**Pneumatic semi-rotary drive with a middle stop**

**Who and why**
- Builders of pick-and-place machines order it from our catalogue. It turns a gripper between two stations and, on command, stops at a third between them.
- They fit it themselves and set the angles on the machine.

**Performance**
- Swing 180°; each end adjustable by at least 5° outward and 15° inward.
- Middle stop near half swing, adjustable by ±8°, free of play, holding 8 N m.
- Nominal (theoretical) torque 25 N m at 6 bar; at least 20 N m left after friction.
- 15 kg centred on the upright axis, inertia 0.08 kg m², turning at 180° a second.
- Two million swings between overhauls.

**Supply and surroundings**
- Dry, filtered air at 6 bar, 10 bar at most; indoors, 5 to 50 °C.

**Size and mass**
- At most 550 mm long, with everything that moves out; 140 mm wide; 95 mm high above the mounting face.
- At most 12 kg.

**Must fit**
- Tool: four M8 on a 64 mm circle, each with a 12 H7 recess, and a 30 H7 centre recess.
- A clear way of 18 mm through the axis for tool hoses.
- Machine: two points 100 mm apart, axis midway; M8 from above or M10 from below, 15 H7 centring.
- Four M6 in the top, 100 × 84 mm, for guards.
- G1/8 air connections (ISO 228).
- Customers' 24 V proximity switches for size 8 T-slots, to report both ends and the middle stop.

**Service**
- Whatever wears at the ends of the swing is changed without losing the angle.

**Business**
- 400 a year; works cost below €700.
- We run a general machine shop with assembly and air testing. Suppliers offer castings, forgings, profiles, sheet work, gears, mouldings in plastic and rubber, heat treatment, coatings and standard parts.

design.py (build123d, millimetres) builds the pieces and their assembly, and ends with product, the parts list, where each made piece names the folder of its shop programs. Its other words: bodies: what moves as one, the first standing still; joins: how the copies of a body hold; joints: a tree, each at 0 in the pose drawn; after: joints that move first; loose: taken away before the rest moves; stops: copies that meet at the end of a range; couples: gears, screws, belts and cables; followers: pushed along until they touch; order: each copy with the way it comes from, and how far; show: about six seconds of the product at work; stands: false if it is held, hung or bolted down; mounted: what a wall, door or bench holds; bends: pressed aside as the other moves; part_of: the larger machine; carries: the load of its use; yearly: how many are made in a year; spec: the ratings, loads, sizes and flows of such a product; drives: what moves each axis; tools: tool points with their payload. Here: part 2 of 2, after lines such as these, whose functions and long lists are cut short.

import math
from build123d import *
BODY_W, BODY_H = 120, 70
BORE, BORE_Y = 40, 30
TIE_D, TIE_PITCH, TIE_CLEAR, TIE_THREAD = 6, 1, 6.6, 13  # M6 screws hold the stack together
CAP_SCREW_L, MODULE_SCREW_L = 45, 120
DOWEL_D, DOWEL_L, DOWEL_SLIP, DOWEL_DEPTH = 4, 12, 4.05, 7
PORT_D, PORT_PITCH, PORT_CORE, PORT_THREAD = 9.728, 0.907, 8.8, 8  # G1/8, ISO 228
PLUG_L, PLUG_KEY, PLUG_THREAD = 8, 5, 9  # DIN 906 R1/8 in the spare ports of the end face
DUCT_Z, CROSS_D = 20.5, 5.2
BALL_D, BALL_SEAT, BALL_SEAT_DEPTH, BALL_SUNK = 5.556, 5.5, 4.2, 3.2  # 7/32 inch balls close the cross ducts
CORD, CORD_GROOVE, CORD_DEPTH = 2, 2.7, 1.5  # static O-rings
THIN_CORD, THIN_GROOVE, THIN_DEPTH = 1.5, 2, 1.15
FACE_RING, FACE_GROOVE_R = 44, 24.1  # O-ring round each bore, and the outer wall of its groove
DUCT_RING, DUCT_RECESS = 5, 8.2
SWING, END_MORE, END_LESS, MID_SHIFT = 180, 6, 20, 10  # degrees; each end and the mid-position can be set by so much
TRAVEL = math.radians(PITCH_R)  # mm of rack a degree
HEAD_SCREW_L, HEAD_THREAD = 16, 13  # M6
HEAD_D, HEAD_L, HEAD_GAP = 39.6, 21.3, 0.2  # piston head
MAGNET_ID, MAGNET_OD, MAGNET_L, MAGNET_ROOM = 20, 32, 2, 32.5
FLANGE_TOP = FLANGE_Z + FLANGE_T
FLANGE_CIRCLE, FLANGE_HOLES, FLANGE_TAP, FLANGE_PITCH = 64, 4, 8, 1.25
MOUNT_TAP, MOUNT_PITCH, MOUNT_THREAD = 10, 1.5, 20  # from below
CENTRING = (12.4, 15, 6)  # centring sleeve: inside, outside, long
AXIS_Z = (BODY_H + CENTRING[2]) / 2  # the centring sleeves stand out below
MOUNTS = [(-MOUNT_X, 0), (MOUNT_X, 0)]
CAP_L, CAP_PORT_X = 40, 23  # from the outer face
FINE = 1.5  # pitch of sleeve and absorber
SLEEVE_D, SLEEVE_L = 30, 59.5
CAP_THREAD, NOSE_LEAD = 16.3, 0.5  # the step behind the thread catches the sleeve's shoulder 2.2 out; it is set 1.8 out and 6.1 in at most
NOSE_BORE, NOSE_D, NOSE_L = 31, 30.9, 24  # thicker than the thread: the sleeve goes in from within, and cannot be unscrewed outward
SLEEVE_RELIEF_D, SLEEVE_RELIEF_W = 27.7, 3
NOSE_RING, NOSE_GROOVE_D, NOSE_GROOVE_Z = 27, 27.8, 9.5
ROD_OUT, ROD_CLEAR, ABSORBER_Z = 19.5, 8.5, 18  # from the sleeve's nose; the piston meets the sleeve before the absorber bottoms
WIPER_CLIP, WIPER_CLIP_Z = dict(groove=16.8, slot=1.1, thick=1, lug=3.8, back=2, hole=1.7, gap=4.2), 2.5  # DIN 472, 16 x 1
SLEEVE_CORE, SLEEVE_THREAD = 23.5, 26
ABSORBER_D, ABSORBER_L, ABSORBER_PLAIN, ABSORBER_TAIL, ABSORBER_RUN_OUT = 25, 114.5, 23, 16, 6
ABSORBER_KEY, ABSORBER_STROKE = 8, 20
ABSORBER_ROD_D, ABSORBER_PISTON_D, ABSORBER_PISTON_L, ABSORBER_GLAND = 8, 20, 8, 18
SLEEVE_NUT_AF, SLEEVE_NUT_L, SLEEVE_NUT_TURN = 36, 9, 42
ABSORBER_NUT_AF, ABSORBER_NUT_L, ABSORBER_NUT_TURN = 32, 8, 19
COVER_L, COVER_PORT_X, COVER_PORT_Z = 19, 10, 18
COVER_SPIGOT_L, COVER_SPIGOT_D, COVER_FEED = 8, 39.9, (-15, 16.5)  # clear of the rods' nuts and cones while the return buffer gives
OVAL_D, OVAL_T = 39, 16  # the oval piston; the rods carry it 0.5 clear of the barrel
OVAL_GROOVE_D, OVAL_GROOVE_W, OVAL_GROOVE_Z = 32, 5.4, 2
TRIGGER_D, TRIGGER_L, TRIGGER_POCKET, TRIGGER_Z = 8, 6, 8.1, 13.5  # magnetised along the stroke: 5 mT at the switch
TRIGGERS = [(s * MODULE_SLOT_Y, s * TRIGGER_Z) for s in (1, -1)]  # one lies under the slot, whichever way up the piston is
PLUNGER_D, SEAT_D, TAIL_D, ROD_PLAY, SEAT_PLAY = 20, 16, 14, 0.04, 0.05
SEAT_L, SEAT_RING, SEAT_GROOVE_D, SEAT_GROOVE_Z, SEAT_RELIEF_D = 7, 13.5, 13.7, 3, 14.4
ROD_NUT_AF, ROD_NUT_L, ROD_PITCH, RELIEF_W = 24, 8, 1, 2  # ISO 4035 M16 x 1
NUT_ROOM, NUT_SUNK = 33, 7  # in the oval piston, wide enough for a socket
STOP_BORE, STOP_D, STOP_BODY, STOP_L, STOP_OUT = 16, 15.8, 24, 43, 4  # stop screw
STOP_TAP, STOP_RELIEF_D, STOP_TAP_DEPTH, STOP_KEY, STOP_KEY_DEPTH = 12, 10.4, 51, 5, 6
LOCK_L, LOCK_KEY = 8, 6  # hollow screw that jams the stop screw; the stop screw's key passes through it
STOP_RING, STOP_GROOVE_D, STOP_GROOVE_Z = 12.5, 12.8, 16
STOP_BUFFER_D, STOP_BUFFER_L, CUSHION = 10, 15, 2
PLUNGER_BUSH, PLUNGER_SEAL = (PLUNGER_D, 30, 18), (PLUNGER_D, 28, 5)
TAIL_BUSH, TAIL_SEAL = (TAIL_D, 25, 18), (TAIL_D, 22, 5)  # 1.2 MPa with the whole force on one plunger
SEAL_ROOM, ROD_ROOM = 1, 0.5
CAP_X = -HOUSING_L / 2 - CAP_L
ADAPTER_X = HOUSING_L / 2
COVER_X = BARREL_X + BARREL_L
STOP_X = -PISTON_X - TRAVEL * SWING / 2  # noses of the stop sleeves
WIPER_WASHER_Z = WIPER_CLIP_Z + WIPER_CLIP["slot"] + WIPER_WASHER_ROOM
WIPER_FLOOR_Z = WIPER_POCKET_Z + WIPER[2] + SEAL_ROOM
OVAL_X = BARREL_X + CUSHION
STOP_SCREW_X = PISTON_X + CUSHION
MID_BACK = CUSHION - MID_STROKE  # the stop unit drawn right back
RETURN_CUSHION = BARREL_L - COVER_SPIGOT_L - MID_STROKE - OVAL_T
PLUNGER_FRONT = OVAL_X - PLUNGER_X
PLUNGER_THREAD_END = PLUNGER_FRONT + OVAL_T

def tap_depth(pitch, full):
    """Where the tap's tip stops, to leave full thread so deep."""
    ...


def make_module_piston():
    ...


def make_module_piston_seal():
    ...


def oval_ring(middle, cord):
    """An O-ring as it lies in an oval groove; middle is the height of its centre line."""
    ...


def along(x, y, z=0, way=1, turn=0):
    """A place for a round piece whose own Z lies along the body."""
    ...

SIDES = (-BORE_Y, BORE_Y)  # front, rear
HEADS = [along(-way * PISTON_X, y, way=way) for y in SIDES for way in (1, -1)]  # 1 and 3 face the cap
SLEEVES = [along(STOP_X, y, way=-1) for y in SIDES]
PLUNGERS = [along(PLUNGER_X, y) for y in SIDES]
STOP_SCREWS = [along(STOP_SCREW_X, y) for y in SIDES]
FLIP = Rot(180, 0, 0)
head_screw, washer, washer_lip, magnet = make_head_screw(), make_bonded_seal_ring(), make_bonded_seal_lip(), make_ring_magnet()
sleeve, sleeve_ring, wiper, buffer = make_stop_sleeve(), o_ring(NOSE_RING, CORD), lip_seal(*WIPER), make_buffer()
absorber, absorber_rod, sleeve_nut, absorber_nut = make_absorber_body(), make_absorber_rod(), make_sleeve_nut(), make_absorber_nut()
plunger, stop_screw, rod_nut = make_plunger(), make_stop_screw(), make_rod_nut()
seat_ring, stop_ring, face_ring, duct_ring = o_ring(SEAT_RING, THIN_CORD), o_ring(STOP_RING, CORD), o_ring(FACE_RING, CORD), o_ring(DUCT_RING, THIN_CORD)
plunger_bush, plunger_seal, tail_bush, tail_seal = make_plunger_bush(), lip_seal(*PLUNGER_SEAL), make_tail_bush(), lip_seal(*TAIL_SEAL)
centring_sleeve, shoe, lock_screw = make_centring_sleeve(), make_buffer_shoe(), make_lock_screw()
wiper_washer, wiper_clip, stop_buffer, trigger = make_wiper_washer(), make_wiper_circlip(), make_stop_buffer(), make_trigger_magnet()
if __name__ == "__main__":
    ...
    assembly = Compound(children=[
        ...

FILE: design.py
        *[place * shoe for place in HEADS],  # Buffer shoe
        *[place * Pos(0, 0, HEAD_L - MAGNET_L) * magnet for place in HEADS[2:]],  # Ring magnet
        *[place * sleeve for place in SLEEVES],  # Stop sleeve
        *[place * Pos(0, 0, NOSE_GROOVE_Z + CORD_GROOVE / 2) * sleeve_ring for place in SLEEVES],  # Sleeve O-ring
        *[place * Pos(0, 0, WIPER_FLOOR_Z) * FLIP * wiper for place in SLEEVES],  # Wiper seal
        *[place * Pos(0, 0, WIPER_WASHER_Z) * wiper_washer for place in SLEEVES],  # Wiper washer
        *[place * Pos(0, 0, WIPER_CLIP_Z) * wiper_clip for place in SLEEVES],  # Wiper circlip
        *[place * Pos(0, 0, ABSORBER_Z) * absorber for place in SLEEVES],  # Absorber body
        *[place * Pos(0, 0, ABSORBER_Z) * absorber_rod for place in SLEEVES],  # Absorber rod
        *[along(CAP_X, y, way=-1, turn=SLEEVE_NUT_TURN) * sleeve_nut for y in SIDES],  # Sleeve nut
        *[place * Pos(0, 0, SLEEVE_L) * Rot(0, 0, ABSORBER_NUT_TURN) * absorber_nut for place in SLEEVES],  # Absorber nut
        along(OVAL_X, 0) * make_module_piston(),  # Module piston-1
        along(OVAL_X + OVAL_GROOVE_Z, 0) * make_module_piston_seal(),  # Module piston seal-1
        *[along(OVAL_X + OVAL_T - TRIGGER_L, y, z) * trigger for y, z in TRIGGERS],  # Trigger magnet
        *[place * plunger for place in PLUNGERS],  # Plunger
        *[place * Pos(0, 0, PLUNGER_FRONT + SEAT_GROOVE_Z + THIN_GROOVE / 2) * seat_ring for place in PLUNGERS],  # Plunger O-ring
        *[along(OVAL_X + OVAL_T - NUT_SUNK, y) * rod_nut for y in SIDES],  # Rod nut
        *[place * stop_screw for place in STOP_SCREWS],  # Stop screw
        *[place * Pos(0, 0, STOP_GROOVE_Z + CORD_GROOVE / 2) * stop_ring for place in STOP_SCREWS],  # Stop screw O-ring
        *[place * Pos(0, 0, -CUSHION) * stop_buffer for place in STOP_SCREWS],  # Stop buffer
        along(COVER_X - COVER_SPIGOT_L - RETURN_CUSHION, 0) * stop_buffer,  # Stop buffer-3
        *[place * Pos(0, 0, STOP_L) * lock_screw for place in STOP_SCREWS],  # Lock screw
        *[along(ADAPTER_X, y) * plunger_bush for y in SIDES],  # Plunger bush
        *[along(ADAPTER_X + PLUNGER_BUSH[2] + SEAL_ROOM + PLUNGER_SEAL[2], y, way=-1) * plunger_seal for y in SIDES],  # Plunger seal
        *[along(COVER_X - COVER_SPIGOT_L, y) * tail_bush for y in SIDES],  # Tail bush
        *[along(COVER_X - COVER_SPIGOT_L + TAIL_BUSH[2] + SEAL_ROOM + TAIL_SEAL[2], y, way=-1) * tail_seal for y in SIDES],  # Tail seal
        along(COVER_X + CORD_DEPTH / 2, 0) * oval_ring(2 * FACE_GROOVE_R - CORD, CORD),  # Cover O-ring-1
    ])


# ================================================================ product
def copies(name, *numbers):
    return [f"{name}-{n}" for n in numbers]


def made(folder, material, finish, *threads):
    return {"folder": folder, "material": material, "finish": finish, **({"threads": list(threads)} if threads else {})}


def bought(name, material, finish, grams, **more):
    return {"bought": name, "material": material, "finish": finish, "grams": grams, **more}


def thread(male, d, pitch, start, end, y=None):
    """A thread along the piece's Z, or along X at y."""
    ends = [[0, 0, v] if y is None else [v, y, 0] for v in (start, end)]
    return {"male": male, "d": d, "pitch": pitch, "from": ends[0], "to": ends[1]}


def put(names, way, travel):
    return {"put": [names] if isinstance(names, str) else names, "from": way, "travel": travel}


LEFT, RIGHT, FRONT, REAR, ABOVE, BELOW = [-1, 0, 0], [1, 0, 0], [0, -1, 0], [0, 1, 0], [0, 0, 1], [0, 0, -1]
HEAD_PARTS = ("Piston head", "Piston seal", "Guide ring", "Bonded seal ring", "Bonded seal lip", "Head screw", "Buffer", "Buffer shoe")
UPPER = [f"Upper bearing {part}-1" for part in ("outer ring", "balls", "inner ring")]
LOWER = [f"Lower bearing {part}-1" for part in ("outer ring", "balls", "inner ring")]


def head_steps(k, outward, inward):
    """Head k gets its rings aside, and is screwed on the rack's end."""
    group = {"group": f"head {k}", "steps": [
        {"put": [f"Piston head-{k}"]}, put(f"Piston seal-{k}", outward, 15), put(f"Guide ring-{k}", inward, 12), put(f"Buffer-{k}", outward, 10),
        *([put(f"Ring magnet-{k - 2}", inward, 8)] if k > 2 else [])]}
    return [group, put(f"@head {k}", outward, 60), put([f"Bonded seal ring-{k}", f"Bonded seal lip-{k}"], outward, 45),
            put(f"Head screw-{k}", outward, 60), put(f"Buffer shoe-{k}", outward, 45)]


def rack_piston_steps(n):
    """Rack n slides in with one head, and takes the other from the far end: no seal crosses the pinion's window."""
    group, *steps = head_steps(2 * n, RIGHT, LEFT)
    return [group, {"group": f"rack piston {n}", "steps": [{"put": [f"Rack-{n}"]}, *steps]},
            put(f"@rack piston {n}", RIGHT, 170), *head_steps(2 * n - 1, LEFT, RIGHT)]


def end_stop(n):
    """Sleeve n gets its seals aside, before it is screwed into the cap from within."""
    return {"group": f"end stop {n}", "steps": [
        {"put": [f"Stop sleeve-{n}"]}, put(f"Sleeve O-ring-{n}", RIGHT, 15), put(f"Wiper seal-{n}", RIGHT, 15),
        put(f"Wiper washer-{n}", RIGHT, 10), put(f"Wiper circlip-{n}", RIGHT, 10)]}


def absorber_steps(n):
    """Sleeve n is locked; the absorber goes in last, and comes out alone."""
    return [put(f"Sleeve nut-{n}", LEFT, 25),
            put([f"Absorber body-{n}", f"Absorber rod-{n}"], LEFT, 85), put(f"Absorber nut-{n}", LEFT, 80)]


def plunger_steps(n):
    return [{"group": f"stop screw {n}", "steps": [{"put": [f"Stop screw-{n}"]}, put(f"Stop screw O-ring-{n}", LEFT, 22), put(f"Stop buffer-{n}", LEFT, 16)]},
            {"group": f"plunger {n}", "steps": [
                {"put": [f"Plunger-{n}"]}, put(f"Plunger O-ring-{n}", RIGHT, 85), put(f"Lock screw-{n}", LEFT, 50), put(f"@stop screw {n}", LEFT, 45)]}]


def screw_joint(name, on, x, y, pitch, travel, **more):
    """A setting that screws along the body; travel in mm, toward the module."""
    return {"name": name, "type": "screw", "on": on, "moves": name, "at": [x, y, AXIS_Z], "axis": RIGHT, "pitch": pitch,
            "range": [round(360 * mm / pitch) for mm in travel], **more}


def settings(n, side, y):
    """The end stop and the mid-position stop of bore n, each with its lock, which is eased first."""
    # An end stop's shoulder meets the cap's step 2.2 mm out, just beyond this range; a stop screw has no stop on its way out.
    # A lock is run up again after each setting, so it also goes beyond its place as drawn
    nut_back, lock_back = -TRAVEL * (END_LESS + 1), TRAVEL * (MID_SHIFT + 1)
    return [
        screw_joint(f"{side} end stop", "housing", STOP_X, y, FINE, (-TRAVEL * END_MORE, TRAVEL * END_LESS),
                    after={f"{side} sleeve nut": round(360 * nut_back / FINE)}, holds_by=[f"Sleeve nut-{n}", "Connection cap-1"]),
        screw_joint(f"{side} sleeve nut", f"{side} end stop", CAP_X, y, FINE, (nut_back, 0)),
        screw_joint(f"{side} stop screw", "stop unit", STOP_SCREW_X, y, ROD_PITCH, (-TRAVEL * MID_SHIFT, TRAVEL * MID_SHIFT),
                    after={**DRAWN_BACK, f"{side} lock screw": round(360 * lock_back / ROD_PITCH)}, holds_by=[f"Lock screw-{n}", f"Stop screw-{n}"]),
        screw_joint(f"{side} lock screw", "stop unit", STOP_SCREW_X + STOP_L, y, ROD_PITCH, (0, lock_back))]


BORE_NAMES = ((1, "front", -BORE_Y), (2, "rear", BORE_Y))
DRAWN_BACK = {"mid-position": MID_BACK}
ALU, PROFILE_ALU, ANODISED, NITRILE = "aluminium 6061-T6", "aluminium 6063-T6", "anodised aluminium", "rubber NBR"
STEEL, STAINLESS, ACETAL, URETHANE = "free-cutting steel 11SMnPb30", "stainless steel 303", "acetal (POM)", "polyurethane rubber"
TEMPERED, RACK_STEEL = "alloy steel 42CrMo4", "stainless steel 420"  # both bought as tempered bar
# An absorber's rod stands in the working air, which holds it in with 50 N at 10 bar, and its wiper drags with 10 N: a general-purpose
# absorber would stay in. It takes the drive's work over its stroke, 29 J at 6 bar and 49 J at 10, and the load's energy.
ABSORBER = "hydraulic shock absorber YSRD-20-20 for pressure chambers to 10 bar, M25x1.5, stroke 20, self-adjusting, 60 J, spring return 70 N or more with the rod out"
UPPER_NAME, LOWER_NAME = "deep groove ball bearing 61908-2RS, 40 x 62 x 12", "deep groove ball bearing 61806-2RS, 30 x 42 x 7"
BONDED = "bonded seal M6, 6.7 x 11 x 1, nitrile, 400 bar"

product = {
    "name": "Twin-piston semi-rotary drive, bore 40, 180 degrees, with mid-position module",
    "yearly": 400,
    "part_of": "pick-and-place handling machine",
    "stands": False,
    "mounted": ["Centre section-1"],
    "pieces": {
        "Centre section": made("centre_section", PROFILE_ALU, ANODISED),
        "Connection cap": made("connection_cap", ALU, ANODISED, *[thread(False, SLEEVE_D, FINE, 0, CAP_THREAD, y) for y in SIDES]),
        "Adapter plate": made("adapter_plate", ALU, ANODISED),
        "Module barrel": made("module_barrel", PROFILE_ALU, ANODISED),
        "End cover": made("end_cover", ALU, ANODISED),
        "Pinion shaft": made("pinion_shaft", TEMPERED, "blackened steel"),
        "Rack": made("rack", RACK_STEEL, "stainless steel"),
        "Piston head": made("piston_head", ALU, ANODISED),
        "Guide ring": made("guide_ring", ACETAL, "black plastic"),
        "Centring sleeve": made("centring_sleeve", STAINLESS, "stainless steel"),
        "Stop sleeve": made("stop_sleeve", STEEL, "zinc steel", thread(True, SLEEVE_D, FINE, NOSE_L + SLEEVE_RELIEF_W, SLEEVE_L), thread(False, ABSORBER_D, FINE, SLEEVE_L, SLEEVE_L - SLEEVE_THREAD)),
        "Sleeve nut": made("sleeve_nut", STEEL, "zinc steel", thread(False, SLEEVE_D, FINE, 0, SLEEVE_NUT_L)),
        "Absorber nut": made("absorber_nut", STEEL, "zinc steel", thread(False, ABSORBER_D, FINE, 0, ABSORBER_NUT_L)),
        "Buffer": made("buffer", ACETAL, "white plastic"),
        "Buffer shoe": made("buffer_shoe", TEMPERED, "blackened steel"),
        "Module piston": made("module_piston", STAINLESS, "stainless steel"),
        "Module piston seal": made("module_piston_seal", NITRILE, "black rubber"),
        "Plunger": made("plunger", RACK_STEEL, "stainless steel", thread(False, STOP_TAP, ROD_PITCH, STOP_BODY, tap_depth(ROD_PITCH, STOP_TAP_DEPTH)),
                        thread(True, SEAT_D, ROD_PITCH, PLUNGER_FRONT + SEAT_L + RELIEF_W, PLUNGER_THREAD_END)),
        "Stop screw": made("stop_screw", TEMPERED, "blackened steel", thread(True, STOP_TAP, ROD_PITCH, STOP_BODY + RELIEF_W, STOP_L)),
        "Lock screw": made("lock_screw", TEMPERED, "blackened steel", thread(True, STOP_TAP, ROD_PITCH, 0, LOCK_L)),
        "Plunger bush": made("plunger_bush", ACETAL, "white plastic"),
        "Tail bush": made("tail_bush", ACETAL, "white plastic"),
        "Absorber body": bought(ABSORBER, "steel", "zinc steel", 270, threads=[thread(True, ABSORBER_D, FINE, ABSORBER_GLAND, ABSORBER_L - ABSORBER_TAIL)]),
        "Absorber rod": bought(ABSORBER, "hardened steel", "chrome", 40),
        "Upper bearing outer ring": bought(UPPER_NAME, "bearing steel", "ground steel", 55),
        "Upper bearing balls": bought(UPPER_NAME, "bearing steel", "ground steel", 20),
        "Upper bearing inner ring": bought(UPPER_NAME, "bearing steel", "ground steel", 40),
        "Lower bearing outer ring": bought(LOWER_NAME, "bearing steel", "ground steel", 12),
        "Lower bearing balls": bought(LOWER_NAME, "bearing steel", "ground steel", 4),
        "Lower bearing inner ring": bought(LOWER_NAME, "bearing steel", "ground steel", 10),
        "Bore circlip": bought("bore circlip DIN 472 42 x 1.75, groove 44.5 x 1.85", "spring steel", "blackened spring steel", 5.4, flexible=True),
        "Shaft circlip": bought("shaft circlip DIN 471 30 x 1.5, groove 28.6 x 1.6", "spring steel", "blackened spring steel", 3.2, flexible=True),
        "Wiper circlip": bought("bore circlip DIN 472 16 x 1, groove 16.8 x 1.1", "spring steel", "blackened spring steel", 0.6, flexible=True),
        "Wiper washer": {"bought": "ISO7089 M8", "finish": "zinc steel"},
        "Stop buffer": bought("plain round buffer 10 x 15, polyurethane 90 Shore A", URETHANE, "#c8781e plastic", 1.4),
        "Shaft shim": bought("shim ring 30 x 35 x 0.5, steel", "steel", "steel", 1),
        "Bore shim": bought("shim ring 38 x 42 x 0.5, steel", "steel", "steel", 1),
        "Piston seal": bought("pneumatic piston seal 30 x 40 x 7, polyurethane u-cup, 16 bar", URETHANE, "blue", 3.7),
        "Wiper seal": bought("pneumatic rod seal and wiper 8 x 14 x 4, polyurethane u-cup, 16 bar", URETHANE, "blue", 0.4),
        "Plunger seal": bought("pneumatic rod seal 20 x 28 x 5, polyurethane u-cup, 16 bar", URETHANE, "blue", 1.5),
        "Tail seal": bought("pneumatic rod seal 14 x 22 x 5, polyurethane u-cup, 16 bar", URETHANE, "blue", 1.1),
        "Bonded seal ring": bought(BONDED, "zinc steel", "zinc steel", 0.32),
        "Bonded seal lip": bought(BONDED, NITRILE, "black", 0.02),
        "Cover O-ring": bought("O-ring 82 x 2, NBR", NITRILE, "black rubber", 1),
        "Bore O-ring": {"bought": f"ORING {FACE_RING}x{CORD}"},
        "Duct O-ring": {"bought": f"ORING {DUCT_RING}x{THIN_CORD}"},
        "Sleeve O-ring": {"bought": f"ORING {NOSE_RING}x{CORD}"},
        "Plunger O-ring": {"bought": f"ORING {SEAT_RING}x{THIN_CORD}"},
        "Stop screw O-ring": {"bought": f"ORING {STOP_RING}x{CORD}"},
        "Ring magnet": bought("ring magnet 32 x 20 x 2, magnetised along, neodymium N35, north face marked", "neodymium", "nickel", 7),
        "Trigger magnet": {"bought": f"MAGNET {TRIGGER_D}x{TRIGGER_L}"},
        "Duct ball": {"bought": f"BALL {BALL_D}"},
        # The port plugs go in with thread sealant.
        "Port plug": bought("taper screw plug DIN906 R1/8, steel, hexagon socket 5", "mild steel S235", "zinc steel", 3.6,
                            threads=[{**thread(True, PORT_D, PORT_PITCH, 0, -PLUG_L), "taper": "1:16"}]),
        "Cap screw": {"bought": f"ISO4762 M{TIE_D}x{CAP_SCREW_L}", "finish": "zinc steel"},
        "Module screw": {"bought": f"ISO4762 M{TIE_D}x{MODULE_SCREW_L}", "finish": "zinc steel"},
        "Head screw": {"bought": f"ISO7380 M{TIE_D}x{HEAD_SCREW_L}"},
        "Rod nut": {"bought": f"ISO4035 M{SEAT_D}x{ROD_PITCH}", "finish": "stainless steel"},
        "Dowel": {"bought": f"ISO2338 {DOWEL_D}x{DOWEL_L}"},
    },
    "bodies": {
        "housing": ["Centre section-1"],
        "shaft": ["Pinion shaft-1", UPPER[2], LOWER[2], "Shaft shim-1", "Shaft circlip-1"],
        "front rack": ["Rack-1", *[c for part in HEAD_PARTS for c in copies(part, 1, 2)]],
        "rear rack": ["Rack-2", *[c for part in HEAD_PARTS for c in copies(part, 3, 4)], *copies("Ring magnet", 1, 2)],
        "stop unit": ["Module piston-1", "Module piston seal-1", *[c for part in ("Plunger", "Plunger O-ring", "Rod nut", "Trigger magnet") for c in copies(part, 1, 2)]],
        **{f"{side} {body}": [f"{part}-{n}" for part in parts] for n, side, _ in BORE_NAMES for body, parts in (
            ("end stop", ("Stop sleeve", "Sleeve O-ring", "Wiper seal", "Wiper washer", "Wiper circlip", "Absorber body", "Absorber nut")), ("sleeve nut", ("Sleeve nut",)),
            ("absorber rod", ("Absorber rod",)), ("stop screw", ("Stop screw", "Stop screw O-ring", "Stop buffer")), ("lock screw", ("Lock screw",)))},
        **{f"centring sleeve {n}": [f"Centring sleeve-{n}"] for n in (1, 2)},
    },
    "joins": [
        *[[c, "Pinion shaft-1", "press"] for c in (UPPER[2], LOWER[2])],
        # Outer rings in J7 and dowels m6 in H7 are transition fits; shoulders, circlips and the next block keep them in
        *[[c, "Centre section-1", "press"] for c in (UPPER[0], LOWER[0])],
        *[[f"Dowel-{n}", "Centre section-1" if n < 5 else "Adapter plate-1", "press"] for n in range(1, 7)],
        *[[f"Duct ball-{n}", "Connection cap-1" if n < 3 else "Adapter plate-1", "press"] for n in range(1, 7)],
        *[[c, "Adapter plate-1", "snap"] for c in copies("Plunger bush", 1, 2)],
        *[[c, "End cover-1", "snap"] for c in copies("Tail bush", 1, 2)],
        *[[f"Buffer-{k}", f"Piston head-{k}", "snap"] for k in range(1, 5)],
        *[[f"Piston seal-{k}", f"Piston head-{k}", "snap"] for k in range(1, 5)],  # stretched over the head's edge into its groove
        *[[f"Buffer shoe-{k}", f"Buffer-{k}", "press"] for k in range(1, 5)],
        *[[f"Stop buffer-{n}", holder, "press"] for n, holder in enumerate(("Stop screw-1", "Stop screw-2", "End cover-1"), 1)],
        *[[c, "Module piston-1", "glue"] for c in copies("Trigger magnet", 1, 2)],
        # Medium-strength thread locker holds the head screws and the rod nuts, which take every blow.
        *[[f"Head screw-{k}", f"Rack-{(k + 1) // 2}", "glue"] for k in range(1, 5)],
        *[[f"Rod nut-{n}", f"Plunger-{n}", "glue"] for n in (1, 2)],
    ],
    "joints": [
        # Swing and racks end where the stops stand as drawn; with both stops right out the swing is 96 degrees each way
        {"name": "swing", "type": "hinge", "on": "housing", "moves": "shaft", "at": [0, 0, AXIS_Z], "axis": ABOVE, "range": [-SWING / 2, SWING / 2], "after": DRAWN_BACK},
        *[{"name": f"{side} rack", "type": "slide", "on": "housing", "moves": f"{side} rack", "at": [0, y, AXIS_Z], "axis": RIGHT,
           "range": [-TRAVEL * SWING / 2, TRAVEL * SWING / 2], "after": DRAWN_BACK} for _, side, y in BORE_NAMES],
        {"name": "mid-position", "type": "slide", "on": "housing", "moves": "stop unit", "at": [OVAL_X, 0, AXIS_Z], "axis": LEFT, "range": [MID_BACK, CUSHION]},
        *[joint for bore in BORE_NAMES for joint in settings(*bore)],
        *[{"name": f"{side} absorber", "type": "slide", "on": f"{side} end stop", "moves": f"{side} absorber rod", "at": [STOP_X, y, AXIS_Z], "axis": RIGHT,
           "range": [-ABSORBER_STROKE, 0]} for _, side, y in BORE_NAMES],
        # The centring sleeves come loose with the drive; in use they lie between it and the machine.
        *[{"name": f"centring sleeve {n}", "type": "slide", "on": "housing", "moves": f"centring sleeve {n}", "at": [x, y, 0], "axis": BELOW,
           "range": [0, CENTRING[2]], "loose": True} for n, (x, y) in enumerate(MOUNTS, 1)],
    ],
    "couples": [
        {"follows": "front rack", "drive": "swing", "ratio": TRAVEL, "between": ["Rack-1", "Pinion shaft-1"]},
        {"follows": "rear rack", "drive": "swing", "ratio": -TRAVEL, "between": ["Rack-2", "Pinion shaft-1"]},
    ],
    "followers": [
        {"joint": "front absorber", "between": ["Absorber rod-1", "Buffer shoe-1"], "toward": 1},
        {"joint": "rear absorber", "between": ["Absorber rod-2", "Buffer shoe-3"], "toward": 1},
    ],
    "stops": [
        {"joint": "swing", "at": -SWING / 2, "between": ["Piston head-1", "Stop sleeve-1"]},
        {"joint": "swing", "at": SWING / 2, "between": ["Piston head-3", "Stop sleeve-2"]},
        {"joint": "mid-position", "at": MID_BACK, "between": ["Module piston-1", "Stop buffer-3"]},
        {"joint": "mid-position", "at": CUSHION, "between": ["Module piston-1", "Adapter plate-1"]},
    ],
    "bends": [["Stop buffer-1", "Buffer shoe-2"], ["Stop buffer-2", "Buffer shoe-4"]],

    # Supply: compressed air, 6 bar rated and 10 at most, from the machine's valves; there are no cables or boards.
    # Upper G1/8 port of the cap: front bore at the cap, rear bore at the adapter; the flange turns anticlockwise.
    # Lower G1/8 port of the cap: rear bore at the cap, front bore at the adapter; the flange turns clockwise.
    # G1/8 port of the end cover: behind the oval piston; both plungers brace the racks at mid-swing.
    # The swing's motor is the pair of rack cylinders: 2 x 754 N on a radius of 17.5 give 26.4 N m at 6 bar in theory, for a nominal 25.
    # Seals, guide rings and teeth leave 23 N m at the flange, and 38 N m at 10 bar; 55 mm/s is 180 degrees a second.
    # The oval piston, 3350 mm2, gives 2010 N at 6 bar, and 1700 N at one plunger after the friction of seals and bushes.
    # At mid-swing 500 N on each buffer take the play out of the teeth; the other 1000 N seat the piston, which holds 11 N m without lifting.
    # The throttles of the two swing ports meter the way there too: a load may arrive with 0.5 J, or 0.1 kg m2 at 180 degrees a second.
    # The stop unit is driven forward only: the racks, and the air on the plungers' ends, push it back
    "drives": [
        {"joint": "front rack", "by": ["Centre section-1", "Piston head-1"], "rated": 660, "peak": 1100, "speed": 55},
        {"joint": "rear rack", "by": ["Centre section-1", "Piston head-3"], "rated": 660, "peak": 1100, "speed": 55},
        {"joint": "mid-position", "by": ["Module barrel-1", "Module piston-1"], "rated": 1700, "peak": 2850, "speed": 60},
    ],
    "tools": [{"on": "Pinion shaft-1", "at": [0, 0, AXIS_Z + FLANGE_TOP], "payload_kg": 15}],
    "carries": [{"on": ["Pinion shaft-1"], "newtons": 150}],
    "order": [
        {"put": ["Centre section-1"]},
        put("Bore circlip-1", BELOW, 20), put(copies("Dowel", 1, 2), LEFT, 12), put(copies("Dowel", 3, 4), RIGHT, 12),
        *rack_piston_steps(1), *rack_piston_steps(2),
        {"group": "shaft", "steps": [{"put": ["Pinion shaft-1"]}, put(UPPER, BELOW, 75)]},
        put("@shaft", ABOVE, 75), put("Bore shim-1", BELOW, 20), put(LOWER, BELOW, 20), put("Shaft shim-1", BELOW, 10), put("Shaft circlip-1", BELOW, 10),
        end_stop(1), end_stop(2),
        {"group": "cap", "steps": [
            {"put": ["Connection cap-1"]}, put(copies("Duct ball", 1, 2), REAR, 10), put(copies("Port plug", 1, 2), LEFT, 12),
            put(copies("Bore O-ring", 1, 2) + copies("Duct O-ring", 1, 2), RIGHT, 6),
            put("@end stop 1", RIGHT, 60), put("@end stop 2", RIGHT, 60)]},
        put("@cap", LEFT, 12), put(copies("Cap screw", 1, 2, 3, 4, 5, 6), LEFT, 56),
        *absorber_steps(1), *absorber_steps(2),
        {"group": "adapter", "steps": [
            {"put": ["Adapter plate-1"]}, put(copies("Duct ball", 3, 4), FRONT, 10), put(copies("Duct ball", 5, 6), REAR, 10),
            put(copies("Dowel", 5, 6), RIGHT, 12), put(copies("Plunger seal", 1, 2), LEFT, 28), put(copies("Plunger bush", 1, 2), LEFT, 22),
            put(copies("Bore O-ring", 3, 4) + copies("Duct O-ring", 3, 4), LEFT, 6)]},
        put("@adapter", RIGHT, 12), put("Module barrel-1", RIGHT, 12),
        *plunger_steps(1), *plunger_steps(2),
        {"group": "stop unit", "steps": [
            {"put": ["Module piston-1"]}, put(copies("Trigger magnet", 1, 2), RIGHT, 8), put("Module piston seal-1", LEFT, 10),
            put("@plunger 1", LEFT, 90), put("@plunger 2", LEFT, 90), put(copies("Rod nut", 1, 2), RIGHT, 80)]},
        put("@stop unit", RIGHT, 130),
        {"group": "cover", "steps": [
            {"put": ["End cover-1"]}, put(copies("Tail seal", 1, 2), LEFT, 30), put(copies("Tail bush", 1, 2), LEFT, 24),
            put("Stop buffer-3", LEFT, 16), put("Cover O-ring-1", LEFT, 18)]},
        put("@cover", RIGHT, 50), put(copies("Module screw", 1, 2, 3, 4, 5, 6), RIGHT, 135),
        put(copies("Centring sleeve", 1, 2), BELOW, 8),
    ],
    "show": [
        {"move": {"swing": SWING / 2, "mid-position": MID_BACK}, "seconds": 1},
        {"move": {"swing": -SWING / 2}, "seconds": 1.2},
        {"move": {"swing": SWING / 2}, "seconds": 1.2},
        {"move": {"mid-position": -TRAVEL * SWING / 2}, "seconds": 0.3},
        {"move": {"swing": 0, "mid-position": 0}, "seconds": 1},
        {"move": {"mid-position": CUSHION}, "seconds": 0.5},
        {"move": {"mid-position": 0}, "seconds": 0.5},
    ],
    "spec": {
        "size": [457, BODY_W, None],
        "grams": 9250,
        "mates": [["Connection cap-1", "G1/8"], ["End cover-1", "G1/8"], ["Pinion shaft-1", f"PCD {FLANGE_CIRCLE}"], ["Centre section-1", f"M{MOUNT_TAP}"]],
        "loads": [{"joint": "swing", "newton_metres": 25}, {"in": "Centre section-1", "bar": 10}, {"in": "Module barrel-1", "bar": 10}],
        # The nominal torque is a theoretical figure; the drives give what friction leaves of it.
        "work": [{"drive": f"{side} rack", "by": "fluid", "out": "swing", "travel": SWING, "newtons": 12500, "rated": 754} for side in ("front", "rear")],
        "flows": [
            *[{"of": "air", "bar": 6, "bore": 3, "in": [CAP_X + CAP_PORT_X, 2 - BODY_W / 2, AXIS_Z + way * DUCT_Z], "out": [x, y, AXIS_Z + way * BORE / 3]}
              for way in (1, -1) for x, y in ((STOP_X + 10, -way * BORE_Y), (-STOP_X - 10, way * BORE_Y))],
            {"of": "air", "bar": 6, "bore": 3, "in": [COVER_X + COVER_PORT_X, 2 - BODY_W / 2, AXIS_Z + COVER_PORT_Z], "out": [OVAL_X + OVAL_T + 3, 0, AXIS_Z]},
        ],
    },
}
